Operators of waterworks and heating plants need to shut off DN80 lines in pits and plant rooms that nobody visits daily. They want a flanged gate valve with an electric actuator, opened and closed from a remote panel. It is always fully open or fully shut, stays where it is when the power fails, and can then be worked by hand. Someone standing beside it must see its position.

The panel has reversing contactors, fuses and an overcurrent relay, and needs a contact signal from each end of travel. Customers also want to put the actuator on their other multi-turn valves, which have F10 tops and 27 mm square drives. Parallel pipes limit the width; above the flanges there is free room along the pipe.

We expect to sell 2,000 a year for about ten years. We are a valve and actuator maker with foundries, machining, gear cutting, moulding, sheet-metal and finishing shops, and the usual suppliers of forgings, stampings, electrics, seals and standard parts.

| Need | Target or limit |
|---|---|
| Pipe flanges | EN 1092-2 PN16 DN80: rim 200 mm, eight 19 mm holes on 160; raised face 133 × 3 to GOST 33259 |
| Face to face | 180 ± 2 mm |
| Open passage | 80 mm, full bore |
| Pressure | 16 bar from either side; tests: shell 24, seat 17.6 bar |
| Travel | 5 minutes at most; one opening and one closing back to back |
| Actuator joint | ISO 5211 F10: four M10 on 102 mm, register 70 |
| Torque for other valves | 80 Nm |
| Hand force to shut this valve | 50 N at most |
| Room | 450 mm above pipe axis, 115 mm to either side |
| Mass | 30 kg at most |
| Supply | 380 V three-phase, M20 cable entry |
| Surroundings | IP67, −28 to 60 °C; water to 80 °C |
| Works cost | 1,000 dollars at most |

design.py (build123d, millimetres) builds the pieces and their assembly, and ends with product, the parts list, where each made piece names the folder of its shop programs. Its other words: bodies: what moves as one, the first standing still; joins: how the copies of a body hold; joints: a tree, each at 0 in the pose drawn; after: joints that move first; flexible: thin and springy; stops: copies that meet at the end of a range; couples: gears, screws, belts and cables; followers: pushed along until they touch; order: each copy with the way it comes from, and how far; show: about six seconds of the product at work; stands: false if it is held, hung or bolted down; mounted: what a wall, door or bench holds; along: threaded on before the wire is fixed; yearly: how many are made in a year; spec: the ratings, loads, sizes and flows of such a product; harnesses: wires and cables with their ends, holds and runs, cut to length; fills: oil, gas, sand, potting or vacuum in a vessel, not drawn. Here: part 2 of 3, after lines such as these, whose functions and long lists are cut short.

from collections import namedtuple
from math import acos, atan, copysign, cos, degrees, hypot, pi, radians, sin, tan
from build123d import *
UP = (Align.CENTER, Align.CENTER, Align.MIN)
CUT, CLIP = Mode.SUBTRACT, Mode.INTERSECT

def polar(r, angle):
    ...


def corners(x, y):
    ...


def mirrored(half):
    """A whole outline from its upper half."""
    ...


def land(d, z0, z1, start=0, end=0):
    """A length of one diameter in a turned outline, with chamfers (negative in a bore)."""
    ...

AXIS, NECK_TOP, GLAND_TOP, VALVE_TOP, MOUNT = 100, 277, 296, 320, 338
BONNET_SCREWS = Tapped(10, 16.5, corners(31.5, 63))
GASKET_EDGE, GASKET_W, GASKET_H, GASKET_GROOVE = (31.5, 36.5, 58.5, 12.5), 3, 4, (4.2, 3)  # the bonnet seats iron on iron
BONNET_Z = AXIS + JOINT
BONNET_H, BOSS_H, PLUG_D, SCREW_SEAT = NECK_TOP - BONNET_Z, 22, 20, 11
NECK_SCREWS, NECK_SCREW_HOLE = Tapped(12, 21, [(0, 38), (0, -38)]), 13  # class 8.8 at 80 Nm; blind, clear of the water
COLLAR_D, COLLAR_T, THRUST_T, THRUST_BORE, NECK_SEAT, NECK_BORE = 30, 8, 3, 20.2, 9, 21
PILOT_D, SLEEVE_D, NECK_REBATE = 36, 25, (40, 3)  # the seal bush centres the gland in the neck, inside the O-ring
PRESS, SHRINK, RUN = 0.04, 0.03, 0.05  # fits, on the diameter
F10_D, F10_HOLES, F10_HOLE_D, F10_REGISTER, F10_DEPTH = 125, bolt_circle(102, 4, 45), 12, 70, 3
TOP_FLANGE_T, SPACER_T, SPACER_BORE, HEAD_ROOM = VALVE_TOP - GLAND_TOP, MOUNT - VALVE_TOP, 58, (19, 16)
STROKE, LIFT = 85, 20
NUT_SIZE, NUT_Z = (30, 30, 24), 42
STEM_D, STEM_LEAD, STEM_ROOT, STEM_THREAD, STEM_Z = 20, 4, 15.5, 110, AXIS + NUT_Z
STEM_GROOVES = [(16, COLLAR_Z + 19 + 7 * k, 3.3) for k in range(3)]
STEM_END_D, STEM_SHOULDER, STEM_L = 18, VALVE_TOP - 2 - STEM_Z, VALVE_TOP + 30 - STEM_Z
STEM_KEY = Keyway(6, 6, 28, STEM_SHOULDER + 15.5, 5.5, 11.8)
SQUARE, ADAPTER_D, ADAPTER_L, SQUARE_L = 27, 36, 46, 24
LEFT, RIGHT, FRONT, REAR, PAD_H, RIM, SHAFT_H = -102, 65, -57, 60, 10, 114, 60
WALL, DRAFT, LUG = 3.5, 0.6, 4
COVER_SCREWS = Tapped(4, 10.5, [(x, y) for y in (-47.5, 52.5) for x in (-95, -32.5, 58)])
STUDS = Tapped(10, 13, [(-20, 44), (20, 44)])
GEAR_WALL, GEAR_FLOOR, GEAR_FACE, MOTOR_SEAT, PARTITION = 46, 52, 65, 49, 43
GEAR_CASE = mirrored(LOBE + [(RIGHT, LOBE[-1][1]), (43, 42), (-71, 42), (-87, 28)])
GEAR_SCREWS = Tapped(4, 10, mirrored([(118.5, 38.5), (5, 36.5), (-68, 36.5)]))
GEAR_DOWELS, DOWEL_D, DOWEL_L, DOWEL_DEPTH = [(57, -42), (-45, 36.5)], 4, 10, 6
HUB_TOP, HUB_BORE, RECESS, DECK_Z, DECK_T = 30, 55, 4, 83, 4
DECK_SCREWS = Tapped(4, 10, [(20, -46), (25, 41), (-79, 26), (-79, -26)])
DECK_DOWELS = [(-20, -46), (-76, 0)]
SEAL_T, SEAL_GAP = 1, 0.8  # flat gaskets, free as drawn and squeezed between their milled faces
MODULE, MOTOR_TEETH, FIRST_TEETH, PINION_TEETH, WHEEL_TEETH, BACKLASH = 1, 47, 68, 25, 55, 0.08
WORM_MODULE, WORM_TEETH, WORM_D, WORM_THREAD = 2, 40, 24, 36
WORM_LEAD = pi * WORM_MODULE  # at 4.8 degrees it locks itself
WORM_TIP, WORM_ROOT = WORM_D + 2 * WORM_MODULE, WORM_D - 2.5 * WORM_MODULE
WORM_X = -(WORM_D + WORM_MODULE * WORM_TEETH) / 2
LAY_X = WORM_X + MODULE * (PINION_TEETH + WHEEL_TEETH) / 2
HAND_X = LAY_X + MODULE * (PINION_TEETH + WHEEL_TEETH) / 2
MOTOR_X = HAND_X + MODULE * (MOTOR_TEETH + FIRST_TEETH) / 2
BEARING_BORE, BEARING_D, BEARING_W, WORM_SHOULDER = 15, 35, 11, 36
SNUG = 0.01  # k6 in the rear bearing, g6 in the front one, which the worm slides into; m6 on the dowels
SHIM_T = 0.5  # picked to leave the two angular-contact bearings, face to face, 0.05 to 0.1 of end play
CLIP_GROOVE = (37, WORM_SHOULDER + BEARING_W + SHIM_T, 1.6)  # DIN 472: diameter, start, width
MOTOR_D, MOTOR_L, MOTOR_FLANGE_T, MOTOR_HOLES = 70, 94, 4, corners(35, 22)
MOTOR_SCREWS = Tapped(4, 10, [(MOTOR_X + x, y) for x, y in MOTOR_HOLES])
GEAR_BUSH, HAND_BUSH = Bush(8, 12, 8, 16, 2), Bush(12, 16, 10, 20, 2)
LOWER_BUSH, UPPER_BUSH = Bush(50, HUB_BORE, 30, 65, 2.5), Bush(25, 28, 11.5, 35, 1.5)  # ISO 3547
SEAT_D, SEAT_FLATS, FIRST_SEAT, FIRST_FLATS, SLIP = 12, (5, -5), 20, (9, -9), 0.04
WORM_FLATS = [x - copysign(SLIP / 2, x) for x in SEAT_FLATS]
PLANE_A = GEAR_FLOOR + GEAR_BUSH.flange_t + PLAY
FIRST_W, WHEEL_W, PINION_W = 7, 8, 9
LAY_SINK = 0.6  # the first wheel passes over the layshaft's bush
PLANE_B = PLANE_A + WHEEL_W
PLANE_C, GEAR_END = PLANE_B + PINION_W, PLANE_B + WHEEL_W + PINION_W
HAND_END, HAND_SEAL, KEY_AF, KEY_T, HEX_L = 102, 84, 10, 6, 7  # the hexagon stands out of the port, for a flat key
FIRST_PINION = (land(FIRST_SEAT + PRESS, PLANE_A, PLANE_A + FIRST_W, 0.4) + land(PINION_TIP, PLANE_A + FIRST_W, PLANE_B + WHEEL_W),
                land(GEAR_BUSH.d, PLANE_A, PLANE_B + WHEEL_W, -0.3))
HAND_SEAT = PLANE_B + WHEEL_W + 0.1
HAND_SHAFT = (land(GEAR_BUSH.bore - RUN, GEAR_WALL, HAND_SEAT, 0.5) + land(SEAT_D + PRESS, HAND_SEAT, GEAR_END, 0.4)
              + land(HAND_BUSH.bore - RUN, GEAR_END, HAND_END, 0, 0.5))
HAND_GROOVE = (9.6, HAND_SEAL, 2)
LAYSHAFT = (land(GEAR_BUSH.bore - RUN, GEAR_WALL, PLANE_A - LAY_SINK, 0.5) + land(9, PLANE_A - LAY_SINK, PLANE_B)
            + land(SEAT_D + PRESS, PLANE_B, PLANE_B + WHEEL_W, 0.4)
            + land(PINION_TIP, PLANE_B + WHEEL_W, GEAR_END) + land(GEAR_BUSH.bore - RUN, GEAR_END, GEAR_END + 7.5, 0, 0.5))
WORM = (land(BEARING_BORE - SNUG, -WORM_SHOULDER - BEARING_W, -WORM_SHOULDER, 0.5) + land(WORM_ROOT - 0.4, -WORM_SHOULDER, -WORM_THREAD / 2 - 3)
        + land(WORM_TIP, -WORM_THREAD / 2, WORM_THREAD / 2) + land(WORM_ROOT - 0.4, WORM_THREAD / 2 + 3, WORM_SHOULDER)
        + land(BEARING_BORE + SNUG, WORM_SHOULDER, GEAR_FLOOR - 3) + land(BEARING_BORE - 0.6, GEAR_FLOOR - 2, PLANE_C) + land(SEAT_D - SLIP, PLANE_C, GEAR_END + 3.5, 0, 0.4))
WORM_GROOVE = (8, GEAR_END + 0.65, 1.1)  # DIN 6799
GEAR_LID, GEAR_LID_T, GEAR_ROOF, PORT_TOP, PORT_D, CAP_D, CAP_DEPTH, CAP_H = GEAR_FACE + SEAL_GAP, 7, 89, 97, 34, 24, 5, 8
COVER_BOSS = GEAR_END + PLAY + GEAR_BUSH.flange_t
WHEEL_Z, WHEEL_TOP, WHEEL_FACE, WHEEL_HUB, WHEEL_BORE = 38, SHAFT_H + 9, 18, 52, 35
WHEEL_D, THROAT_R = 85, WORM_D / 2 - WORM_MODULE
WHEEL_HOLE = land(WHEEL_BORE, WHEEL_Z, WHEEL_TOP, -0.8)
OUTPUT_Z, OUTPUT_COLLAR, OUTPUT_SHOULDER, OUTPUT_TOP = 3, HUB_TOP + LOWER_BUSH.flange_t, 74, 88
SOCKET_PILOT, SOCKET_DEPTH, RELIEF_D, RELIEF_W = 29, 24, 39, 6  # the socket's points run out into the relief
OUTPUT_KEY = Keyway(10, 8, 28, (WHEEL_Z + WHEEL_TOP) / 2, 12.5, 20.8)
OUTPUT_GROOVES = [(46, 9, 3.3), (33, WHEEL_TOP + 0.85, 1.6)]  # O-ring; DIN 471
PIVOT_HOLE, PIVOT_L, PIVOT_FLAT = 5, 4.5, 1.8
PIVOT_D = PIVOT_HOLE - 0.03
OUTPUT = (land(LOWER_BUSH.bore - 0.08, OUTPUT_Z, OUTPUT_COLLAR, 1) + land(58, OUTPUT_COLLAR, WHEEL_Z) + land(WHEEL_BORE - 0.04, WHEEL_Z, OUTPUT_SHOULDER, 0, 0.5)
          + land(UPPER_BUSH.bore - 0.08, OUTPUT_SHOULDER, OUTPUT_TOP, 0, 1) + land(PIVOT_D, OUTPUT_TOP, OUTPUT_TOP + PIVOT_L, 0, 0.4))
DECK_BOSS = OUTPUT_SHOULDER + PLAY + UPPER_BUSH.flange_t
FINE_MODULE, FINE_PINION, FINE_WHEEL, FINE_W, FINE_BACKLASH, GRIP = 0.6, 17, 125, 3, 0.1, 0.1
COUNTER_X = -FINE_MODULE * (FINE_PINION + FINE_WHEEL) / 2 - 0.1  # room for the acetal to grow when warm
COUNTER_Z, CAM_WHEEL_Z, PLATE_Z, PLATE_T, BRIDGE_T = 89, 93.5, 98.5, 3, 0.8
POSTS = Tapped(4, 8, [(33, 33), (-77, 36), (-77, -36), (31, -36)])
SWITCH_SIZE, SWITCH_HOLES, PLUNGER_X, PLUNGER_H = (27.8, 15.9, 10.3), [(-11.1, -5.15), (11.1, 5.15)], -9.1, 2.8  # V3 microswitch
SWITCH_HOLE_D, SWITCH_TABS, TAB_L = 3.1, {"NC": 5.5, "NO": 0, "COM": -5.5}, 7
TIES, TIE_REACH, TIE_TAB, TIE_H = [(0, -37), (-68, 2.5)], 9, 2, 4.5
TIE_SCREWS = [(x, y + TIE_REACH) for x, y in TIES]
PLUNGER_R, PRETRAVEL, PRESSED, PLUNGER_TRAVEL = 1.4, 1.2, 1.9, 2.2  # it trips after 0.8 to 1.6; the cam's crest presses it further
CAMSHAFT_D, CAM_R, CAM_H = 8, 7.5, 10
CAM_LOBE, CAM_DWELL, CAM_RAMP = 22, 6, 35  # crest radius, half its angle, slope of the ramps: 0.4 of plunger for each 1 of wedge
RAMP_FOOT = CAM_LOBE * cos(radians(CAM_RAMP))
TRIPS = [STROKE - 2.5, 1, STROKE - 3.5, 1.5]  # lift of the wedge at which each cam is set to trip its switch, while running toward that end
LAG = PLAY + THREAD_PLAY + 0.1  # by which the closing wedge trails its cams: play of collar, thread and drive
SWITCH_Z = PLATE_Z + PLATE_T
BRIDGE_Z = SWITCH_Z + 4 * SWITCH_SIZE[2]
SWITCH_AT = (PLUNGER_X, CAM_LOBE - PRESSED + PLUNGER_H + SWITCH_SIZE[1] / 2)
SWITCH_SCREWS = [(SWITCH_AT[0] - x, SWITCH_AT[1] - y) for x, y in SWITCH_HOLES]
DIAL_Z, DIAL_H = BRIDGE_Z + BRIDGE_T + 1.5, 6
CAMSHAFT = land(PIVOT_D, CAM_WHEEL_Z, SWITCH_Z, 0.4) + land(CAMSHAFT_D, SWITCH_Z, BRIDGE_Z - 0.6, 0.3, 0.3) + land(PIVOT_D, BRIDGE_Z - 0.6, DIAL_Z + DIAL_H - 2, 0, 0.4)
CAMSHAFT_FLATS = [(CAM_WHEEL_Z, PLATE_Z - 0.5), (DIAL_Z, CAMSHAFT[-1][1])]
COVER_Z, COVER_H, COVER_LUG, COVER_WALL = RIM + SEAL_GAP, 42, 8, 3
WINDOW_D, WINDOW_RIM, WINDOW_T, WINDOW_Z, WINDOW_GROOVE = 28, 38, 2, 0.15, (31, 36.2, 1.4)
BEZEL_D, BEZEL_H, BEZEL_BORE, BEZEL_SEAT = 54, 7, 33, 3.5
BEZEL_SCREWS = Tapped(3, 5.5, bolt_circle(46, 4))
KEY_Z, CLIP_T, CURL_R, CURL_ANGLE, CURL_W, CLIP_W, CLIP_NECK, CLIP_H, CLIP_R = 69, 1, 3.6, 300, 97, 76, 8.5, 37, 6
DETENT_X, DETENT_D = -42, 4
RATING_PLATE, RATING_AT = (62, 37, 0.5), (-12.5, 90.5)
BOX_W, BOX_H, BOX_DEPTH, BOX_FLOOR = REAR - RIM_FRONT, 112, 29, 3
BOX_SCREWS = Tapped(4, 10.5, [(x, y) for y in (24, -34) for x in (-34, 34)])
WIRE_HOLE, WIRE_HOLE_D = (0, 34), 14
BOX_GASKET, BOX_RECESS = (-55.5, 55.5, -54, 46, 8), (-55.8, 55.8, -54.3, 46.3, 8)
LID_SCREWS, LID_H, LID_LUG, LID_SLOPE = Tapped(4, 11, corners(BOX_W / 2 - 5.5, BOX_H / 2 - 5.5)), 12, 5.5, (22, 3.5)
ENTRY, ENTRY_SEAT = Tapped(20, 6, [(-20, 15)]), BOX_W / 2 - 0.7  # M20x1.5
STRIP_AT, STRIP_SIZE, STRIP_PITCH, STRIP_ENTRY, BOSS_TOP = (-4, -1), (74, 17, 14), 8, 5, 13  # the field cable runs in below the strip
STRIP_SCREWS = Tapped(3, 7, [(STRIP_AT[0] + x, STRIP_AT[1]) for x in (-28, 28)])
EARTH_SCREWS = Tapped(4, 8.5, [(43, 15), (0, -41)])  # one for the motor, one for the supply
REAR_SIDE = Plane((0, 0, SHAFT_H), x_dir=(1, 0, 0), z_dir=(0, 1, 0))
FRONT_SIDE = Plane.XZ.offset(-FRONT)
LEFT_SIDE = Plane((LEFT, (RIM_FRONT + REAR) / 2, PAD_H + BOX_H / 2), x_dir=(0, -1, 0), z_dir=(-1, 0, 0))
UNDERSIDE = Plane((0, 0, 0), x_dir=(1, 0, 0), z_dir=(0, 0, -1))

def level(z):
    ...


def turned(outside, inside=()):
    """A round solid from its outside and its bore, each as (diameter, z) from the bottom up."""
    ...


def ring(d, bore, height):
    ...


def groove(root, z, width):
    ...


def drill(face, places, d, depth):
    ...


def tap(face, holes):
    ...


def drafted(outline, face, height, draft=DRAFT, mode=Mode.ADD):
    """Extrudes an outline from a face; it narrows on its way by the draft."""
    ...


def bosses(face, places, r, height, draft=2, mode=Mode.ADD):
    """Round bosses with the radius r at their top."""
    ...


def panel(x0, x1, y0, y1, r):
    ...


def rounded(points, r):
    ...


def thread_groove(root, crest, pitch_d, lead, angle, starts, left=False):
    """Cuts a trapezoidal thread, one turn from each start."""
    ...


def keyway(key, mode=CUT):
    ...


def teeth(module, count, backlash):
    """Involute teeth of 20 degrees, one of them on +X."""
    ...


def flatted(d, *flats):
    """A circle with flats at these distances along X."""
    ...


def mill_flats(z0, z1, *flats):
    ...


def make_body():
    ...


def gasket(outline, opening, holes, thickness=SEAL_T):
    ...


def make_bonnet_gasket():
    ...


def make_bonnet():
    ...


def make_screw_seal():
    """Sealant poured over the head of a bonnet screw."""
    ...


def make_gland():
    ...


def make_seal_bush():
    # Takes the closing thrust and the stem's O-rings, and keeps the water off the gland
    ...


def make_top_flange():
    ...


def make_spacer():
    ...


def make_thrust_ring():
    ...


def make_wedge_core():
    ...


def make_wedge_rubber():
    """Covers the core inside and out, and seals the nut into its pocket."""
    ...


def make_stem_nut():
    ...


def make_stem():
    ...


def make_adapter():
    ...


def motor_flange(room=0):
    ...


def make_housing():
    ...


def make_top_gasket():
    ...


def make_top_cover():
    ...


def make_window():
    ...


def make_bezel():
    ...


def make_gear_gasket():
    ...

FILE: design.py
def gear_cover_casting(stock=0):
    # At the rear, with the port for the hand shaft
    crown = mirrored([(119, 20), (89, 43), (66, 43), (43, 32.5), (-67.5, 32.5), (-84.5, 15.5)])
    room = mirrored([(116, 19), (88, 40), (66.5, 40), (43.5, 30), (-66, 30), (-82, 14)])
    with BuildPart() as part:
        drafted(rounded(GEAR_CASE, 2), level(GEAR_LID - stock), GEAR_LID_T + stock, 2)
        drafted(rounded(crown, 4), level(GEAR_LID + GEAR_LID_T), GEAR_ROOF - GEAR_LID - GEAR_LID_T, 1.5)
        fillet(part.edges().group_by(Axis.Z)[-1], 1.5)
        drafted(rounded(mirrored([(100, 11), (83, 23), (-49, 23), (-69, 9)]), 5), level(GEAR_ROOF), 2.5, 45)
        bosses(level(GEAR_ROOF), [(HAND_X, 0)], PORT_D / 2, PORT_TOP - GEAR_ROOF)
        with BuildPart(mode=CUT):
            drafted(rounded(room, 3), level(GEAR_LID - stock), GEAR_ROOF - 3 - GEAR_LID + stock, 1.5)
            for x, r in ((LAY_X, 9), (HAND_X, 11.5)):
                bosses(UNDERSIDE.offset(-GEAR_ROOF), [(x, 0)], r, GEAR_ROOF - COVER_BOSS + stock, mode=CUT)
        bosses(level(COVER_BOSS - stock), [(LAY_X, 0)], 5, 6 + stock, 3, CUT)
        bosses(level(COVER_BOSS - stock), [(HAND_X, 0)], 5.8, PORT_TOP - CAP_DEPTH - COVER_BOSS + stock, 3, CUT)
        bosses(UNDERSIDE.offset(-PORT_TOP), [(HAND_X, 0)], CAP_D / 2, CAP_DEPTH, 1.5, CUT)
    return part.part


def make_gear_cover():
    with BuildPart() as part:
        add(gear_cover_casting())
        joint = UNDERSIDE.offset(-GEAR_LID)
        drill(joint, GEAR_SCREWS.places, 4.5, GEAR_LID_T)
        drill(joint, [(x, -y) for x, y in GEAR_DOWELS], DOWEL_D + RUN, 4)
        boss = UNDERSIDE.offset(-COVER_BOSS)
        drill(boss, [(LAY_X, 0)], GEAR_BUSH.d, 7)
        drill(boss, [(HAND_X, 0)], HAND_BUSH.d, 8.5)
        drill(boss, [(HAND_X, 0)], HAND_BUSH.bore + 1, 15)
    return part.part


def make_port_cap():
    with BuildPart() as part:
        add(turned(land(CAP_D + 1.2, -CAP_DEPTH + 0.5, 0, 1) + land(PORT_D - 4, 0, CAP_H, 0, 1),
                   [(CAP_D - 5, -CAP_DEPTH + 0.5), (CAP_D - 5, CAP_H - 2), (0, CAP_H - 2), (0, CAP_H)]))
        extrude(level(CAP_H - 2) * panel(-7, 7, 0, PORT_D / 2 + 13, 5), 2)  # tab to peel it off by
    return part.part


def box_outline():
    return panel(-BOX_W / 2, BOX_W / 2, -BOX_H / 2, BOX_H / 2, 1.5)


def cornered(inset, reach):
    """The box's outline, drawn in, which gives way to the lid's four screws."""
    with BuildSketch() as sketch:
        Rectangle(BOX_W - 2 * inset, BOX_H - 2 * inset)
        with Locations(*corners(*[v + 10 for v in LID_SCREWS.places[0]])):
            RectangleRounded(20 + 2 * reach, 20 + 2 * reach, reach - 0.5, mode=CUT)
        fillet([v for v in sketch.vertices() if max(abs(v.X) - BOX_W / 2, abs(v.Y) - BOX_H / 2) > -inset - 0.01], 1.2)
    return sketch.sketch


def box_casting(stock=0):
    rim = BOX_DEPTH + stock
    with BuildPart() as part:
        drafted(box_outline(), level(rim), -rim - stock, 1)
        drafted(cornered(4.5, LUG), level(rim), BOX_FLOOR - rim, 1.5, CUT)
        bosses(level(BOX_FLOOR), STRIP_SCREWS.places, 4.5, BOSS_TOP - BOX_FLOOR)
        bosses(level(BOX_FLOOR), EARTH_SCREWS.places, 4.5, BOSS_TOP - BOX_FLOOR + stock)
    return part.part


def make_terminal_box():
    with BuildPart() as part:
        add(box_casting())
        extrude(panel(*BOX_RECESS), SEAL_GAP, mode=CUT)
        tap(level(BOX_DEPTH), LID_SCREWS)
        tap(level(BOSS_TOP), STRIP_SCREWS)
        tap(level(BOSS_TOP), EARTH_SCREWS)
        drill(level(BOX_FLOOR), BOX_SCREWS.places, 4.5, BOX_FLOOR)
        drill(level(BOX_FLOOR), [WIRE_HOLE], WIRE_HOLE_D, BOX_FLOOR)
        drill(Plane.YZ.offset(ENTRY_SEAT + 2), ENTRY.places, 26, 2)
        tap(Plane.YZ.offset(ENTRY_SEAT), ENTRY)
    return part.part


def make_box_gasket():
    return gasket(panel(*BOX_GASKET), Pos(*WIRE_HOLE) * Circle(WIRE_HOLE_D / 2 + 0.5), [(4.5, BOX_SCREWS.places)])


def make_lid_gasket():
    return gasket(box_outline(), cornered(4.5, 5.5), [(4.5, LID_SCREWS.places)])


def lid_form(outline, height, draft, stock):
    """The lid, or the room in it; its top slopes off toward both ends."""
    run, drop = LID_SLOPE
    with BuildPart() as part:
        drafted(outline, level(-stock), height + stock, draft)
        with BuildSketch(Plane.YZ):
            Polygon(*[(y, z) for z, y in mirrored([(-1, BOX_H / 2 + 1), (height - drop, BOX_H / 2 + 1), (height, BOX_H / 2 - run)])], align=None)
        extrude(amount=BOX_W, both=True, mode=CLIP)
    return part.part


def make_terminal_lid(stock=0):
    with BuildPart() as part:
        add(lid_form(box_outline(), LID_H, 2, stock))
        fillet([e for e in part.edges() if e.bounding_box().min.Z > LID_LUG and (e.center().Z < LID_H - 1 or abs(e.center().X) > 1)], 1)
        for x, y in LID_SCREWS.places:
            drafted(Pos(x * 1.1, y * 1.1) * panel(-10.5, 10.5, -10.5, 10.5, 5), level(LID_LUG), LID_H, -3, CUT)
        add(lid_form(cornered(WALL, 8.5), LID_H - 3, 3, stock), mode=CUT)
        bosses(level(-stock), LID_SCREWS.places, 2.25, LID_LUG + stock, 2, CUT)
    return part.part


def clip_outline(top):
    """The key clip seen from the front, or flat, up to top."""
    with BuildSketch() as sketch:
        Polygon(*[(x, y) for y, x in mirrored([(-CLIP_H, CLIP_W / 2), (-CLIP_NECK, CLIP_W / 2), (-CLIP_NECK, CURL_W / 2), (top, CURL_W / 2)])], align=None)
        fillet(sketch.vertices().group_by(Axis.Y)[1], 1.5)
        fillet(sketch.vertices().group_by(Axis.Y)[0], CLIP_R)
        with Locations(*[(x, z - KEY_Z) for x, z in STUDS.places]):
            Circle(5.5, mode=CUT)
    return sketch.sketch


def make_key_clip():
    with BuildPart() as part:
        extrude(clip_outline(0), CLIP_T, dir=(0, 0, 1))
        revolve(part.faces().sort_by(Axis.Y)[-1], Axis((0, 0, CLIP_T + CURL_R), (1, 0, 0)), CURL_ANGLE)
        drill(level(2 * (CLIP_T + CURL_R)), [(DETENT_X, 0)], DETENT_D, 3)
    return part.part


def make_rating_plate():
    with BuildPart() as part:
        with BuildSketch():
            RectangleRounded(*RATING_PLATE[:2], 0.5)
        extrude(amount=RATING_PLATE[2])
    return part.part


# Gearing

def spur_wheel(count, width, seat=SEAT_D, flats=SEAT_FLATS):
    with BuildPart() as part:
        extrude(teeth(MODULE, count, BACKLASH), width)
        extrude(flatted(seat, *flats), width, mode=CUT)
    return part.part


def make_motor_pinion():
    return spur_wheel(MOTOR_TEETH, WHEEL_W)


def make_first_wheel():
    return spur_wheel(FIRST_TEETH, FIRST_W, FIRST_SEAT, FIRST_FLATS)


def make_spur_wheel():
    return spur_wheel(WHEEL_TEETH, WHEEL_W)


def pinion_shaft(outline, bore, seat, pinion, flats):
    with BuildPart() as part:
        add(turned([(min(d, 21), z) for d, z in outline]))
        extrude(level(pinion) * teeth(MODULE, PINION_TEETH, BACKLASH), PINION_W)
        mill_flats(seat, pinion, *flats)
        if bore:
            add(turned(bore), mode=CUT)
    return part.part


def make_first_pinion():
    return pinion_shaft(*FIRST_PINION, PLANE_A, PLANE_A + FIRST_W, FIRST_FLATS)


def make_hand_shaft():
    with BuildPart() as part:
        add(turned(HAND_SHAFT))
        mill_flats(HAND_SEAT, GEAR_END, *SEAT_FLATS)
        groove(*HAND_GROOVE)
        with BuildSketch(level(HAND_END)):  # takes the ring key
            Circle(HAND_BUSH.bore)
            RegularPolygon(KEY_AF / 2, 6, major_radius=False, mode=CUT)
        extrude(amount=-HEX_L, mode=CUT)
    return part.part


def make_layshaft():
    return pinion_shaft(LAYSHAFT, None, PLANE_B, PLANE_B + WHEEL_W, SEAT_FLATS)


def make_worm():
    with BuildPart() as part:
        add(turned(WORM))
        groove(*WORM_GROOVE)
        mill_flats(PLANE_C, WORM[-1][1], *WORM_FLATS)
        thread_groove(WORM_ROOT, WORM_TIP, WORM_D, WORM_LEAD, 40, [k * WORM_LEAD for k in range(-4, 4)])
    return part.part


def tooth_gap(height):
    """What the worm's thread rolls out of the wheel, at a height from their middle plane."""
    pitch_r, rise, lean = WORM_MODULE * WORM_TEETH / 2, WORM_MODULE / 2, tan(radians(20))
    near, far = -WORM_X - WHEEL_D / 2, ((WORM_D / 2 + 1.25 * WORM_MODULE) ** 2 - height ** 2) ** 0.5
    with BuildLine() as gap:
        ends = []
        for side in (1, -1):
            flank = []
            for u in (near + (far - near) * k / 3 for k in range(4)):  # from the worm's axis toward the wheel's
                r = hypot(u, height)
                y = side * (WORM_LEAD / 4 + BACKLASH / 2 - (r - WORM_D / 2) * lean) + rise * atan(height / u)
                touch = (u - WORM_D / 2) / (side * lean * u / r + rise * height / r ** 2)
                flank.append(polar(hypot(WORM_X + u, touch), degrees(atan(touch / (-WORM_X - u)) + (y - touch) / pitch_r)))
            Spline(*flank)
            ends.append((flank[0], flank[-1], polar(-WORM_X - far, degrees(y / pitch_r))))
        (tip, foot, root), (tip2, foot2, root2) = ends
        Polyline(foot, root, root2, foot2)
        Line(tip, tip2)
    return level(SHAFT_H + height) * Face(gap.wire())


def make_worm_wheel():
    """Throated, so that the worm bears on lines across the teeth."""
    rim = WHEEL_TOP - WHEEL_FACE
    with BuildPart() as part:
        add(turned(land(WHEEL_HUB, WHEEL_Z, rim, 1) + land(WHEEL_D, rim, WHEEL_TOP)))
        with Locations((0, 0, SHAFT_H)):
            Torus(-WORM_X, THROAT_R, mode=CUT)
        gap = loft([tooth_gap((WHEEL_FACE + 0.6) * k / 6) for k in range(-3, 4)], mode=Mode.PRIVATE)
        with PolarLocations(0, WORM_TEETH, 180 / WORM_TEETH):
            add(gap, mode=CUT)
        add(turned(WHEEL_HOLE), mode=CUT)
        Box(OUTPUT_KEY.hub, OUTPUT_KEY.width, WHEEL_TOP, align=(Align.MIN, Align.CENTER, Align.MIN), mode=CUT)
    return part.part


def make_output_shaft():
    with BuildPart() as part:
        add(turned(OUTPUT))
        for size in OUTPUT_GROOVES:
            groove(*size)
        keyway(OUTPUT_KEY)
        mill_flats(OUTPUT_TOP, OUTPUT[-1][1], PIVOT_FLAT)
        drill(UNDERSIDE.offset(-OUTPUT_Z - SOCKET_DEPTH), [(0, 0)], RELIEF_D, RELIEF_W)
        with BuildSketch(level(OUTPUT_Z)):  # eight-point socket for an ISO 5211 square of 27
            for angle in (0, 45):
                Rectangle(SQUARE, SQUARE, angle)
        extrude(amount=SOCKET_DEPTH, mode=CUT)
    return part.part


# Turn counter and limit switches

def deck_casting(stock=0):
    x, y = COVER_SCREWS.places[1]
    top = DECK_Z + DECK_T
    outline = [(-84, -50.5), (x - 6, -50.5), (x - 6, y + 6), (x + 6, y + 6), (x + 6, -50.5), (PARTITION, -50.5), (PARTITION, 45), (-84, 45)]
    with BuildPart() as part:
        drafted(rounded(outline, 2), level(DECK_Z), DECK_T, 3)
        bosses(level(top), POSTS.places, 4, PLATE_Z - top)
        bosses(level(top), [(COUNTER_X, 0)], 4.5, COUNTER_Z - top, 5)
        bosses(UNDERSIDE.offset(-DECK_Z), [(0, 0)], UPPER_BUSH.d / 2 + 4, DECK_Z - DECK_BOSS + stock, 3)
        bosses(level(DECK_BOSS - stock), [(0, 0)], UPPER_BUSH.d / 2 - 0.49, top - DECK_BOSS + stock, 1.2, CUT)
    return part.part


def make_deck():
    top = level(DECK_Z + DECK_T)
    with BuildPart() as part:
        add(deck_casting())
        drill(top, [(0, 0)], UPPER_BUSH.d, 15)
        drill(top, DECK_SCREWS.places, 4.5, DECK_T)
        drill(top, DECK_DOWELS, DOWEL_D + RUN, DECK_T)
        drill(level(COUNTER_Z), [(COUNTER_X, 0)], DOWEL_D, COUNTER_Z - DECK_Z)
        tap(level(PLATE_Z), POSTS)
    return part.part


def pivot_hole(height):
    """A moulded hole on a pivot: the flat drives, and the neighbours keep the piece from coming off."""
    extrude(flatted(PIVOT_D - GRIP, PIVOT_FLAT), height, mode=CUT)


def make_counter_pinion():
    with BuildPart() as part:
        extrude(teeth(FINE_MODULE, FINE_PINION, FINE_BACKLASH), PIVOT_L)
        pivot_hole(PIVOT_L)
    return part.part


def make_counter_wheel():
    height = PLATE_Z - COUNTER_Z - 0.5
    with BuildPart() as part:
        extrude(teeth(FINE_MODULE, FINE_WHEEL, FINE_BACKLASH), FINE_W)
        extrude(teeth(FINE_MODULE, FINE_PINION, FINE_BACKLASH), height)
        bosses(-level(height), [(0, 0)], DOWEL_D / 2 + 0.05, height, DRAFT, CUT)
    return part.part


def make_cam_wheel():
    height = PLATE_Z - CAM_WHEEL_Z - 0.5
    with BuildPart() as part:
        extrude(teeth(FINE_MODULE, FINE_WHEEL, FINE_BACKLASH), FINE_W)
        bosses(level(0), [(0, 0)], 5, height)
        pivot_hole(height)
    return part.part


def make_switch_plate():
    holes = [(4.2, POSTS.places), (3, SWITCH_SCREWS + TIE_SCREWS)]
    return gasket(panel(-83, 39, -42, 42, 5), Circle(PIVOT_HOLE / 2), holes, PLATE_T)


def make_bridge():
    outline = rounded([(7, -8), (7, 40), (-25, 40), (-25, 21), (-6, -8)], 4)
    return gasket(outline, Circle(PIVOT_HOLE / 2), [(SWITCH_HOLE_D, SWITCH_SCREWS)], BRIDGE_T)


def make_camshaft():
    with BuildPart() as part:
        add(turned(CAMSHAFT))
        for z0, z1 in CAMSHAFT_FLATS:
            mill_flats(z0, z1, PIVOT_FLAT)
    return part.part


def cam_moulding():
    """The lobe points to +X, the boss of the set screw to -X."""
    with BuildSketch() as lobe:
        with BuildLine():
            CenterArc((0, 0), CAM_LOBE, -CAM_DWELL, 2 * CAM_DWELL)
            Polyline(*mirrored([polar(CAM_LOBE, CAM_DWELL), polar(RAMP_FOOT, CAM_DWELL + CAM_RAMP), (0, CAM_R - 1)]))
        make_face()
    with BuildPart() as part:
        for way in (1, -1):
            drafted(lobe.sketch, level(CAM_H / 2), way * 1.5, 0)
            drafted(Pos(-1, 0) * Face(Wire.make_circle(CAM_R - 0.2)), level(CAM_H / 2), way * CAM_H / 2, 1)
        bosses(level(0), [(0, 0)], CAMSHAFT_D / 2 + 0.05, CAM_H, DRAFT, CUT)
    return part.part


def make_cam():
    with BuildPart() as part:
        add(cam_moulding())
        drill(Plane.YZ, [(0, CAM_H / 2)], 3, 10)
    return part.part


def make_dial():
    with BuildPart() as part:
        add(turned([(9, 0), (9.3, DIAL_H - 2), (32, DIAL_H - 2), (31.8, DIAL_H)]))
        drafted(rounded([(13, 0), (-9, 4), (-9, -4)], 0.6), level(DIAL_H), 0.8, 5)
        pivot_hole(DIAL_H - 2)
    return part.part


# Bought parts

def hexagon(across, z0, z1, mode=Mode.ADD):
    with BuildSketch(level(z0)) as outline:
        RegularPolygon(across / 2, 6, major_radius=False)
    extrude(outline.sketch, z1 - z0, mode=mode)


def cap_screw(d, length):
    head, key = {3: (5.5, 2.5), 4: (7, 3), 10: (16, 8), 12: (18, 10)}[d]
    with BuildPart() as part:
        add(turned(land(d, -length, 0, d / 12) + land(head, 0, d, 0, d / 10)))
        hexagon(key, d / 2, d, CUT)
    return part.part


def countersunk_screw(length):
    with BuildPart() as part:
        add(turned(land(4, -length, -2.48, 0.4) + [(8.96, 0)]))
        hexagon(2.5, -1.8, 0, CUT)
    return part.part


def set_screw(d, length):
    with BuildPart() as part:
        add(turned(land(d, -length, 0, d / 12, d / 12)))
        hexagon(d / 2, -d * 0.6, 0, CUT)
    return part.part


def hex_head(height):
    hexagon(16, 0, height)
    add(turned(land(19, 0, height, 1.5, 1.5)), mode=CLIP)


def hex_bolt(length):
    with BuildPart() as part:
        hex_head(6.4)
        add(turned(land(10, -length, 0, 0.6)))
    return part.part


def lock_nut():
    with BuildPart() as part:
        hex_head(8.4)
        add(turned(land(15, 8, 11.4, 0, 1)))
        drill(UNDERSIDE, [(0, 0)], 10, 12)
    return part.part


def dowel(length):
    return turned(land(DOWEL_D + SNUG, 0, length, 0.4, 0.4))


def o_ring(bore, cord):
    with BuildPart() as part:
        Torus((bore + cord) / 2, cord / 2)
    return part.part


def circlip(d, bore, gap, thickness=1.5):
    # Without its lugs
    with BuildPart() as part:
        add(ring(d, bore, thickness))
        Box(d, gap, 4, align=(Align.MAX, Align.CENTER, Align.CENTER), mode=CUT)
    return part.part


def race(play):
    """Where the rings of an angular-contact bearing meet, at 40 degrees; the thrust goes to +Z."""
    return land(27 + play, 0, 4) + land(22 + play, 7, BEARING_W)


def bush(size):
    """A flanged bush; the flange stands on z = 0."""
    end = size.flange_t - size.length
    return turned(land(size.d + PRESS, end, 0, 0.4) + land(size.flange_d, 0, size.flange_t), land(size.bore, end, size.flange_t, 0, -0.3))


def parallel_key(key):
    with BuildPart() as part:
        keyway(key, Mode.ADD)
    return part.part


def motor():
    with BuildPart() as part:
        add(turned(land(MOTOR_D, -MOTOR_L, 0, 3)))
        extrude(motor_flange(), MOTOR_FLANGE_T)
        with Locations(*MOTOR_HOLES):
            add(turned([(4.5, 0), (4.5, MOTOR_FLANGE_T - 2.23), (8.96, MOTOR_FLANGE_T)]), mode=CUT)
        drill(level(MOTOR_FLANGE_T), [(0, 0)], 15.1, 30)
    return part.part


def motor_shaft():
    seat = PLANE_A - MOTOR_SEAT
    with BuildPart() as part:
        add(turned(land(15, MOTOR_FLANGE_T - 30, seat) + land(SEAT_D + SHRINK, seat, seat + WHEEL_W, 0, 0.4)))
        mill_flats(seat, seat + WHEEL_W, *SEAT_FLATS)
    return part.part


def switch():
    length, height, thickness = SWITCH_SIZE
    with BuildPart() as part:
        extrude(panel(-length / 2, length / 2, -height / 2, height / 2, 2), thickness)
        drill(level(thickness), SWITCH_HOLES, SWITCH_HOLE_D, thickness)
        with Locations((PLUNGER_X, height / 2, thickness / 2)):
            Box(3.1, 9, 4.3, mode=CUT)
        with Locations(*[((length + TAB_L) / 2, y, thickness / 2) for y in SWITCH_TABS.values()]):
            Box(TAB_L, 0.5, 4.8)
    return part.part


def plunger():
    top = SWITCH_SIZE[1] / 2
    with BuildPart() as part:
        extrude(level(SWITCH_SIZE[2] / 2) * panel(PLUNGER_X - 1.5, PLUNGER_X + 1.5, top - 4.5 + PLUNGER_TRAVEL, top + PLUNGER_H, PLUNGER_R), 2.1, both=True)
    return part.part


def terminal_strip():
    with BuildPart() as part:
        Box(*STRIP_SIZE, align=UP)
        top = level(STRIP_SIZE[2])
        drill(top, [(x - STRIP_AT[0], 0) for x, _ in STRIP_SCREWS.places], 3.2, STRIP_SIZE[2])
        drill(top, [(STRIP_PITCH * k, y) for k in range(-4, 5) for y in (-5, 5)], 4, 3)
        drill(Plane.XZ.offset(STRIP_SIZE[1] / 2), [(STRIP_PITCH * k, STRIP_ENTRY) for k in range(-4, 5)], 3.4, STRIP_SIZE[1])
    return part.part


def tie_mount():
    """A bridge for the tie, and a tab for the screw."""
    with BuildPart() as part:
        extrude(panel(-4.5, 4.5, -2.5, TIE_REACH + 4, 1), TIE_TAB)
        Box(7, 5, TIE_H, align=UP)
        with Locations((0, 0, TIE_TAB)):
            Box(3.5, 5, 1.4, align=UP, mode=CUT)
        drill(level(TIE_TAB), [(0, TIE_REACH)], 3.2, TIE_TAB)
    return part.part


def cable_gland():
    with BuildPart() as part:
        hexagon(24, 1.5, 5)
        hexagon(24, 8, 19)
        add(turned(land(27, 0, 19, 0, 1.5)), mode=CLIP)
        add(turned(land(20, -8, 0) + land(25.5, 0, 1.5) + land(20, 1.5, 8) + land(23.5, 8, 25)))
        fillet(part.edges().group_by(Axis.Z)[-1], 4.5)
        drill(level(25), [(0, 0)], 13, 33)
    return part.part


def gland_plug():
    return turned(land(13, 0, 14), [(0, 0), (0, 4), (7.5, 4), (7.5, 14)])


def wire_bush():
    barb = SEAL_GAP - BOX_FLOOR - 0.1
    return turned([(WIRE_HOLE_D - 0.4, -7.5), (WIRE_HOLE_D + 0.7, barb)] + land(WIRE_HOLE_D - 0.1, barb, 0) + land(WIRE_HOLE_D + 3, 0, 1.5),
                  land(WIRE_HOLE_D - 2.5, -7.5, 1.5, -0.5, -0.8))


def ring_key():
    """Along X, with a sprung ball near the end of its shank."""
    with BuildPart() as part:
        with BuildSketch(level(-KEY_T / 2)):
            with Locations((71.5, 0)):
                Circle(9)
                RegularPolygon(KEY_AF / 2 + RUN, 6, major_radius=False, mode=CUT)
        extrude(amount=KEY_T)
        with BuildSketch(Plane.YZ.offset(DETENT_X - 4)):
            RegularPolygon(KEY_T / 2, 6, major_radius=False)
        extrude(amount=110)  # ends within the ring's wall
        with Locations((DETENT_X, 0, 2.3)):
            Sphere(DETENT_D / 2)
    return part.part


VALVE, WEDGE, ON_STEM, ON_BONNET = Pos(Z=AXIS), Pos(Z=AXIS + LIFT), Pos(Z=STEM_Z), Pos(Z=BONNET_Z)
DRIVE = Pos(Z=MOUNT)
BACK, FACE, BOX = (DRIVE * side.location for side in (REAR_SIDE, FRONT_SIDE, LEFT_SIDE))
ROOF = DRIVE * Pos(Z=COVER_Z + COVER_H)
CLIP_AT = FACE * Pos(Y=KEY_Z)
SWITCHES = [DRIVE * Pos(*SWITCH_AT, SWITCH_Z + k * SWITCH_SIZE[2]) * Rot(Z=180) for k in range(4)]  # open limit, shut limit, open signal, shut signal
SHUT, OPEN = -360 * LIFT / STEM_LEAD, 360 * (STROKE - LIFT) / STEM_LEAD  # degrees of the output
RATIO = FIRST_TEETH / MOTOR_TEETH * (WHEEL_TEETH / PINION_TEETH) ** 2 * WORM_TEETH
COUNT = FINE_PINION / FINE_WHEEL
TRIP_TURNS = [360 * (lift - LAG * (lift < LIFT) - LIFT) / STEM_LEAD for lift in TRIPS]
TRIP_R = CAM_LOBE - PRESSED + PRETRAVEL + PLUNGER_R
TRIP_ANGLE = CAM_DWELL + CAM_RAMP - degrees(acos((RAMP_FOOT + PLUNGER_R) / TRIP_R))  # on the ramp, ahead of the crest
CAMS = [DRIVE * Pos(Z=SWITCH_Z + 0.2 + k * (CAM_H + 0.1)) * Rot(Z=90 - turn * COUNT ** 2 - copysign(TRIP_ANGLE, turn)) for k, turn in enumerate(TRIP_TURNS)]
SUNK = (SEAL_GAP - SEAL_T) / 2
WASHER_T, SPRING_T = 0.8, 1.2


def at_each(frame, places, z, part):
    return [frame * Pos(x, y, z) * part for x, y in places]


if __name__ == "__main__":
    spur, cam = make_spur_wheel(), make_cam()
    spring_washer, short_screw, long_screw = ring(7, 4.1, SPRING_T), cap_screw(4, 12), cap_screw(4, 16)
    bearings = [BACK * Pos(X=WORM_X) * Rot(X=turn) * Pos(Z=WORM_SHOULDER) for turn in (180, 0)]
    cover_lugs, lid_lugs = COVER_Z + COVER_LUG, BOX_DEPTH + SEAL_GAP + LID_LUG
    assembly = Compound(children=[
        VALVE * make_body(),  # Body-1
        Pos(Z=BONNET_Z - GASKET_GROOVE[1] / 2) * make_bonnet_gasket(),  # Bonnet gasket-1
        ON_BONNET * make_bonnet(),  # Bonnet-1
        *at_each(ON_BONNET, BONNET_SCREWS.places, SCREW_SEAT, cap_screw(10, 25)),  # Bonnet screw
        *at_each(ON_BONNET, BONNET_SCREWS.places, SCREW_SEAT, make_screw_seal()),  # Screw plug
        WEDGE * make_wedge_core(),  # Wedge core-1
        WEDGE * make_wedge_rubber(),  # Wedge rubber-1
        WEDGE * Pos(Z=NUT_Z) * make_stem_nut(),  # Stem nut-1
        ON_STEM * make_stem(),  # Stem-1
        Pos(Z=NECK_TOP - NECK_SEAT) * make_thrust_ring(),  # Thrust ring-1
        *[ON_STEM * Pos(Z=z) * o_ring(16, 2.5) for _, z, _ in STEM_GROOVES],  # Stem O-ring
        Pos(Z=NECK_TOP - NECK_REBATE[1] + 1.25) * o_ring(PILOT_D, 2.5),  # Neck O-ring-1
        Pos(Z=NECK_TOP) * make_seal_bush(),  # Seal bush-1
        Pos(Z=NECK_TOP) * make_gland(),  # Gland-1
        Pos(Z=GLAND_TOP) * make_top_flange(),  # Top flange-1
        *at_each(Pos(), NECK_SCREWS.places, VALVE_TOP - HEAD_ROOM[1], cap_screw(12, 45)),  # Neck screw
        ON_STEM * parallel_key(STEM_KEY),  # Stem key-1
        ON_STEM * Pos(Z=STEM_SHOULDER) * make_adapter(),  # Adapter-1
        Pos(Z=VALVE_TOP) * make_spacer(),  # Spacer-1
        *at_each(Pos(), F10_HOLES, GLAND_TOP, Rot(X=180) * hex_bolt(60)),  # Flange bolt
        DRIVE * make_housing(),  # Housing-1
        DRIVE * Pos(Z=HUB_TOP) * bush(LOWER_BUSH),  # Lower bush-1
        DRIVE * make_output_shaft(),  # Output shaft-1
        DRIVE * Pos(Z=OUTPUT_GROOVES[0][1]) * o_ring(46, 2.5),  # Output O-ring-1
        DRIVE * parallel_key(OUTPUT_KEY),  # Wheel key-1
        DRIVE * make_worm_wheel(),  # Worm wheel-1
        DRIVE * Pos(Z=WHEEL_TOP + 0.05) * circlip(41, OUTPUT_GROOVES[1][0], 3),  # Wheel circlip-1
        BACK * Pos(X=WORM_X) * make_worm(),  # Worm-1
        *[place * turned(race(0), land(BEARING_BORE, 0, BEARING_W)) for place in bearings],  # Bearing inner ring
        *[place * turned(land(BEARING_D, 0, BEARING_W), race(RUN)) for place in bearings],  # Bearing outer ring
        bearings[1] * Pos(Z=BEARING_W) * ring(BEARING_D - 0.1, 25, SHIM_T),  # Bearing shim-1
        BACK * Pos(WORM_X, 0, CLIP_GROOVE[1]) * circlip(CLIP_GROOVE[0], 30, 8),  # Bearing circlip-1
        BACK * Pos(MOTOR_X, 0, MOTOR_SEAT) * motor(),  # Motor-1
        BACK * Pos(MOTOR_X, 0, MOTOR_SEAT) * motor_shaft(),  # Motor shaft-1
        *at_each(BACK, MOTOR_SCREWS.places, MOTOR_SEAT + MOTOR_FLANGE_T, countersunk_screw(12)),  # Motor screw
        BACK * Pos(MOTOR_X, 0, PLANE_A) * make_motor_pinion(),  # Motor pinion-1
        BACK * Pos(X=HAND_X) * make_hand_shaft(),  # Hand shaft-1
        BACK * Pos(X=HAND_X) * make_first_pinion(),  # First pinion-1
        BACK * Pos(HAND_X, 0, PLANE_A) * ring(GEAR_BUSH.d + PRESS, GEAR_BUSH.bore, FIRST_W + PINION_W),  # Pinion bush-1
        BACK * Pos(HAND_X, 0, PLANE_A) * make_first_wheel(),  # First wheel-1
        BACK * Pos(HAND_X, 0, HAND_SEAL) * o_ring(9.5, 1.5),  # Hand O-ring-1
        BACK * Pos(X=LAY_X) * make_layshaft(),  # Layshaft-1
        BACK * Pos(LAY_X, 0, PLANE_B) * spur,  # Spur wheel-1
        BACK * Pos(WORM_X, 0, PLANE_C) * spur,  # Spur wheel-2
        BACK * Pos(HAND_X, 0, PLANE_C) * spur,  # Spur wheel-3
        BACK * Pos(WORM_X, 0, GEAR_END + 0.1) * circlip(16, WORM_GROOVE[0], 6.5, 1),  # Worm clip-1
        BACK * Pos(HAND_X, 0, GEAR_FLOOR) * bush(GEAR_BUSH),  # Gear bush-1
        BACK * Pos(LAY_X, 0, GEAR_FLOOR - LAY_SINK) * bush(GEAR_BUSH),  # Gear bush-2
        BACK * Pos(LAY_X, 0, COVER_BOSS) * Rot(X=180) * bush(GEAR_BUSH),  # Gear bush-3
        BACK * Pos(HAND_X, 0, COVER_BOSS) * Rot(X=180) * bush(HAND_BUSH),  # Hand bush-1
        *at_each(BACK, GEAR_DOWELS, GEAR_FACE - DOWEL_DEPTH + 0.5, dowel(DOWEL_L)),  # Dowel
        *at_each(DRIVE, DECK_DOWELS, DECK_Z - DOWEL_DEPTH + 0.5, dowel(DOWEL_L)),  # Dowel
        BACK * Pos(Z=GEAR_FACE + SUNK) * make_gear_gasket(),  # Gear gasket-1
        BACK * make_gear_cover(),  # Gear cover-1
        *at_each(BACK, GEAR_SCREWS.places, GEAR_LID + GEAR_LID_T, long_screw),  # Long screw
        BACK * Pos(HAND_X, 0, PORT_TOP) * make_port_cap(),  # Port cap-1
        DRIVE * make_deck(),  # Deck-1
        DRIVE * Pos(Z=DECK_BOSS) * Rot(X=180) * bush(UPPER_BUSH),  # Upper bush-1
        *at_each(DRIVE, DECK_SCREWS.places, DECK_Z + DECK_T, short_screw),  # Short screw
        DRIVE * Pos(Z=OUTPUT_TOP) * make_counter_pinion(),  # Counter pinion-1
        DRIVE * Pos(COUNTER_X, 0, DECK_Z) * dowel(14),  # Counter pin-1
        DRIVE * Pos(COUNTER_X, 0, COUNTER_Z) * make_counter_wheel(),  # Counter wheel-1

        DRIVE * Pos(Z=CAM_WHEEL_Z) * make_cam_wheel(),  # Cam wheel-1
        DRIVE * Pos(Z=PLATE_Z) * make_switch_plate(),  # Switch plate-1
        *at_each(DRIVE, POSTS.places, SWITCH_Z, cap_screw(4, 8)),  # Plate screw
        *at_each(DRIVE, TIES, SWITCH_Z, tie_mount()),  # Tie mount
        *at_each(DRIVE, TIE_SCREWS, SWITCH_Z + TIE_TAB, cap_screw(3, 5)),  # Mount screw
        DRIVE * make_camshaft(),  # Camshaft-1
        *[place * cam for place in CAMS],  # Cam
        *[place * Pos(-CAMSHAFT_D / 2 - 4, 0, CAM_H / 2) * Rot(Y=-90) * set_screw(3, 4) for place in CAMS],  # Cam set screw
        *[place * switch() for place in SWITCHES],  # Limit switch
        *[place * plunger() for place in SWITCHES],  # Switch plunger
        DRIVE * Pos(Z=BRIDGE_Z) * make_bridge(),  # Bridge-1
        *at_each(DRIVE, SWITCH_SCREWS, BRIDGE_Z + BRIDGE_T, cap_screw(3, 45)),  # Switch screw
        DRIVE * Pos(Z=DIAL_Z) * make_dial(),  # Dial-1
        DRIVE * Pos(Z=RIM + SUNK) * make_top_gasket(),  # Top gasket-1
        DRIVE * Pos(Z=COVER_Z) * make_top_cover(),  # Top cover-1
        *at_each(DRIVE, COVER_SCREWS.places, cover_lugs, ring(9, 4.3, WASHER_T)),  # Washer
        *at_each(DRIVE, COVER_SCREWS.places, cover_lugs + WASHER_T, spring_washer),  # Spring washer
        *at_each(DRIVE, COVER_SCREWS.places, cover_lugs + WASHER_T + SPRING_T, cap_screw(4, 20)),  # Cover screw
        ROOF * Pos(Z=(WINDOW_Z - WINDOW_GROOVE[2]) / 2) * o_ring(31.5, 2),  # Window O-ring-1
        ROOF * Pos(Z=WINDOW_Z) * make_window(),  # Window-1
        ROOF * make_bezel(),  # Bezel-1
        *at_each(ROOF, BEZEL_SCREWS.places, BEZEL_SEAT, cap_screw(3, 8)),  # Bezel screw
        BOX * Pos(Z=SUNK) * make_box_gasket(),  # Box gasket-1
        BOX * make_terminal_box(),  # Terminal box-1
        *at_each(BOX, BOX_SCREWS.places, BOX_FLOOR, short_screw),  # Short screw
        BOX * Pos(*WIRE_HOLE, BOX_FLOOR) * wire_bush(),  # Wire grommet-1
        BOX * Pos(*STRIP_AT, BOSS_TOP) * terminal_strip(),  # Terminal strip-1
        *at_each(BOX, STRIP_SCREWS.places, BOSS_TOP + STRIP_SIZE[2], cap_screw(3, 20)),  # Strip screw
        *at_each(BOX, EARTH_SCREWS.places, BOSS_TOP, ring(8, 4.3, WASHER_T)),  # Lock washer
        *at_each(BOX, EARTH_SCREWS.places, BOSS_TOP + WASHER_T, cap_screw(4, 8)),  # Earth screw
        BOX * Pos(ENTRY_SEAT, *ENTRY.places[0]) * Rot(Y=90) * Rot(Z=30) * cable_gland(),  # Cable gland-1
        BOX * Pos(ENTRY_SEAT + 10.5, *ENTRY.places[0]) * Rot(Y=90) * gland_plug(),  # Gland plug-1
        BOX * Pos(Z=BOX_DEPTH + SUNK) * make_lid_gasket(),  # Lid gasket-1
        BOX * Pos(Z=BOX_DEPTH + SEAL_GAP) * make_terminal_lid(),  # Terminal lid-1
        *at_each(BOX, LID_SCREWS.places, lid_lugs, spring_washer),  # Spring washer
        *at_each(BOX, LID_SCREWS.places, lid_lugs + SPRING_T, long_screw),  # Long screw
        FACE * Pos(*RATING_AT) * make_rating_plate(),  # Rating plate-1
        *at_each(FACE, STUDS.places, 14.5, set_screw(10, 25)),  # Stud
        CLIP_AT * make_key_clip(),  # Key clip-1
        *at_each(FACE, STUDS.places, CLIP_T, lock_nut()),  # Lock nut
        CLIP_AT * Pos(Z=CLIP_T + CURL_R) * ring_key(),  # Ring key-1
    ])


def made(material, finish, *names):
    return {name: {"folder": name.lower().replace(" ", "_"), "material": material, "finish": finish} for name in names}


def bought(material, finish, parts):
    return {name: {"bought": kind, "material": material, "finish": finish} for name, kind in parts.items()}


def copies(name, last, first=1):
    return [f"{name}-{k}" for k in range(first, last + 1)]


def put(what, way=None, travel=0, **more):
    return {"put": [what] if isinstance(what, str) else what, **({"from": way, "travel": travel} if way else {}), **more}


def group(name, *steps):
    return {"group": name, "steps": list(steps)}


def point(frame, *at):
    return [round(v, 3) for v in (frame * Pos(*at)).position]


def hinge(name, at, axis, **more):
    return {"name": name, "type": "hinge", "on": "frame", "moves": name, "at": at, "axis": axis, **more}


def couple(follows, drive, ratio, *between, **more):
    return {"follows": follows, "drive": drive, "ratio": ratio, "between": between, **more}


ABOVE, BELOW, BEHIND, AHEAD, LEFTWARD, RIGHTWARD = [0, 0, 1], [0, 0, -1], [0, 1, 0], [0, -1, 0], [-1, 0, 0], [1, 0, 0]
RED, YELLOW = "#dc1c12 paint", "#fcbe1c paint"
MOTOR_SHUT, MOTOR_OPEN = -SHUT * RATIO, -OPEN * RATIO
MOTOR = "three-phase flange motor 380 V 180 W 1400 rpm, duty S2 10 min, 70 x 94, with thermal switch and leads"
BEARING = "angular-contact ball bearing 7202 B, 15x35x11"
MICROSWITCH = "V3 microswitch 250 V 10 A, pin plunger"
CONTACTS = {"open": "NC", "shut": "NC", "opened": "NO", "closed": "NO"}
WIRES = [("U", "motor.1", "strip.1", "brown", 0.7), ("V", "motor.2", "strip.2", "black", 0.7), ("W", "motor.3", "strip.3", "grey", 0.7),
         ("PE", "motor.4", "earth.1", "green-yellow", 0),
         # The contactors' supply runs through the thermal switch, then through the limit switch of each direction
         ("CONTROL", "strip.4", "motor.5", "red", 0.2), ("COOL", "motor.6", "open.COM", "red", 0.2), ("COOL", "open.COM", "shut.COM", "red", 0.2),
         ("OPEN", "open.NC", "strip.5", "white", 0.2), ("SHUT", "shut.NC", "strip.6", "violet", 0.2),
         ("SIGNAL", "strip.7", "opened.COM", "orange", 1), ("SIGNAL", "opened.COM", "closed.COM", "orange", 1),
         ("OPENED", "opened.NO", "strip.8", "orange", 1), ("CLOSED", "closed.NO", "strip.9", "orange", 1)]

product = {
    "name": "Electric actuated flanged gate valve DN80 PN16",
    "yearly": 2000,
    "pieces": {
        **made("ductile iron", RED, "Body", "Bonnet", "Gland", "Top flange"),
        **made("ductile iron", "blackened steel", "Wedge core"),
        **made("rubber EPDM", "black rubber", "Wedge rubber", "Bonnet gasket", "Port cap"),
        **made("cast polyurethane", "#e4d6d2 plastic", "Screw plug"),
        **made("stainless steel 420", "stainless steel", "Stem"),
        **made("bronze CuSn12", "bronze", "Stem nut", "Thrust ring", "Seal bush"),
        **made("bronze CuAl10", "bronze", "Worm wheel"),
        **made("alloy steel 42CrMo4", "blackened steel", "Adapter", "Output shaft", "Motor pinion", "First wheel", "First pinion", "Spur wheel", "Hand shaft", "Layshaft"),
        **made("case-hardening steel 16MnCr5", "steel", "Worm"),
        **made("aluminium 6061-T6", YELLOW, "Spacer"),
        **made("aluminium A380", YELLOW, "Housing", "Top cover", "Gear cover", "Terminal box", "Terminal lid"),
        **made("aluminium A380", "aluminium", "Deck"),
        **made("rubber NBR", "black rubber", "Top gasket", "Gear gasket", "Box gasket", "Lid gasket"),
        **made("acetal (POM)", "white plastic", "Counter pinion", "Counter wheel", "Cam wheel", "Dial"),
        **made("zinc", "zinc", "Cam"),
        **made("stainless steel 303", "stainless steel", "Camshaft"),
        **made("galvanised steel DX51D", "zinc steel", "Switch plate", "Bridge"),
        **made("PC", "clear", "Window"),
        **made("zinc", "chrome", "Bezel"),
        **made("stainless steel 304", "polished stainless steel", "Key clip"),
        **made("aluminium 5052-H32", "#3a3c3c paint", "Rating plate"),
        **bought("steel", "zinc steel", {"Bonnet screw": "ISO4762 M10x25", "Neck screw": "ISO4762 M12x45", "Flange bolt": "ISO4017 M10x60"}),
        **bought("stainless steel 304", "stainless steel", {
            "Cover screw": "ISO4762 M4x20", "Long screw": "ISO4762 M4x16", "Short screw": "ISO4762 M4x12", "Plate screw": "ISO4762 M4x8", "Earth screw": "ISO4762 M4x8",
            "Motor screw": "ISO10642 M4x12", "Switch screw": "ISO4762 M3x45", "Strip screw": "ISO4762 M3x20", "Bezel screw": "ISO4762 M3x8", "Cam set screw": "ISO4026 M3x4",
            "Stud": "ISO4026 M10x25", "Lock nut": "ISO7040 M10", "Washer": "ISO7089 M4", "Spring washer": "spring washer DIN 7980 M4",
            "Lock washer": "serrated lock washer DIN 6798 M4", "Mount screw": "ISO4762 M3x5"}),
        **bought("steel", "steel", {
            "Dowel": "ISO2338 4x10", "Counter pin": "ISO2338 4x14", "Stem key": "parallel key DIN 6885 A 6x6x28", "Wheel key": "parallel key DIN 6885 A 10x8x28",
            "Bearing inner ring": BEARING, "Bearing outer ring": BEARING, "Bearing shim": "shim ring DIN 988 25x35x0.5", "Motor shaft": MOTOR}),
        **bought("bronze", "bronze", {
            "Lower bush": "flanged bronze bush 50x55x30", "Upper bush": "flanged bronze bush 25x28x11.5",
            "Hand bush": "flanged bronze bush 12x16x10", "Gear bush": "flanged bronze bush 8x12x8", "Pinion bush": "plain bronze bush 8x12x16"}),
        **bought("rubber EPDM", "black rubber", {"Stem O-ring": "ORING 16x2.5", "Neck O-ring": "ORING 36x2.5"}),
        **bought("rubber NBR", "black rubber", {"Output O-ring": "ORING 46x2.5", "Hand O-ring": "ORING 9.5x1.5", "Window O-ring": "ORING 31.5x2"}),
        **bought("PBT-GF30 V0", "black plastic", {"Limit switch": MICROSWITCH, "Switch plunger": MICROSWITCH}),
        **bought("PA6 V0", "white plastic", {"Terminal strip": "screw terminal strip, 9 ways, pitch 8, 450 V 10 A", "Wire grommet": "nylon snap-in grommet for a hole of 14",
                                             "Tie mount": "screw-on cable tie mount M3"}),
        **bought("rubber EPDM", "#c01820 rubber", {"Gland plug": "blanking plug 13 for a cable gland"}),
        **bought("steel", "chrome", {"Ring key": "flat ring key 10 with hexagon shank 6 and retaining ball, to drawing"}),
        "Motor": {"bought": MOTOR, "material": "steel", "finish": "dark grey paint", "grams": 2200},
        "Wheel circlip": {"bought": "circlip DIN 471 for a shaft of 35", "material": "spring steel", "finish": "blackened steel", "flexible": True},
        "Bearing circlip": {"bought": "circlip DIN 472 for a bore of 35", "material": "spring steel", "finish": "blackened steel", "flexible": True},
        "Worm clip": {"bought": "DIN6799 8", "material": "spring steel", "finish": "blackened steel", "flexible": True},
        "Cable gland": {"bought": "cable gland M20x1.5 IP68", "material": "PA6", "finish": "white plastic",
                        "threads": [{"male": True, "d": 20, "pitch": 1.5, "from": [0, 0, 0], "to": [0, 0, -8]}]},
    },
    "bodies": {
        "frame": ["Body-1"],
        "motor": ["Motor shaft-1", "Motor pinion-1"],
        "first gears": ["First pinion-1", "First wheel-1", "Pinion bush-1"],
        "hand shaft": ["Hand shaft-1", "Spur wheel-3", "Hand O-ring-1"],
        "layshaft": ["Layshaft-1", "Spur wheel-1"],
        "worm": ["Worm-1", "Spur wheel-2", "Worm clip-1", *copies("Bearing inner ring", 2)],
        "output": ["Output shaft-1", "Output O-ring-1", "Wheel key-1", "Worm wheel-1", "Wheel circlip-1", "Counter pinion-1",
                   "Adapter-1", "Stem-1", "Stem key-1", *copies("Stem O-ring", 3)],  # square and keys have play
        "wedge": ["Wedge core-1", "Wedge rubber-1", "Stem nut-1"],
        "counter": ["Counter wheel-1"],
        "camshaft": ["Camshaft-1", "Cam wheel-1", "Dial-1", *copies("Cam", 4), *copies("Cam set screw", 4)],  # a cam turns all round once its screw is slack
        **{f"plunger {k}": [f"Switch plunger-{k}"] for k in range(1, 5)},
    },
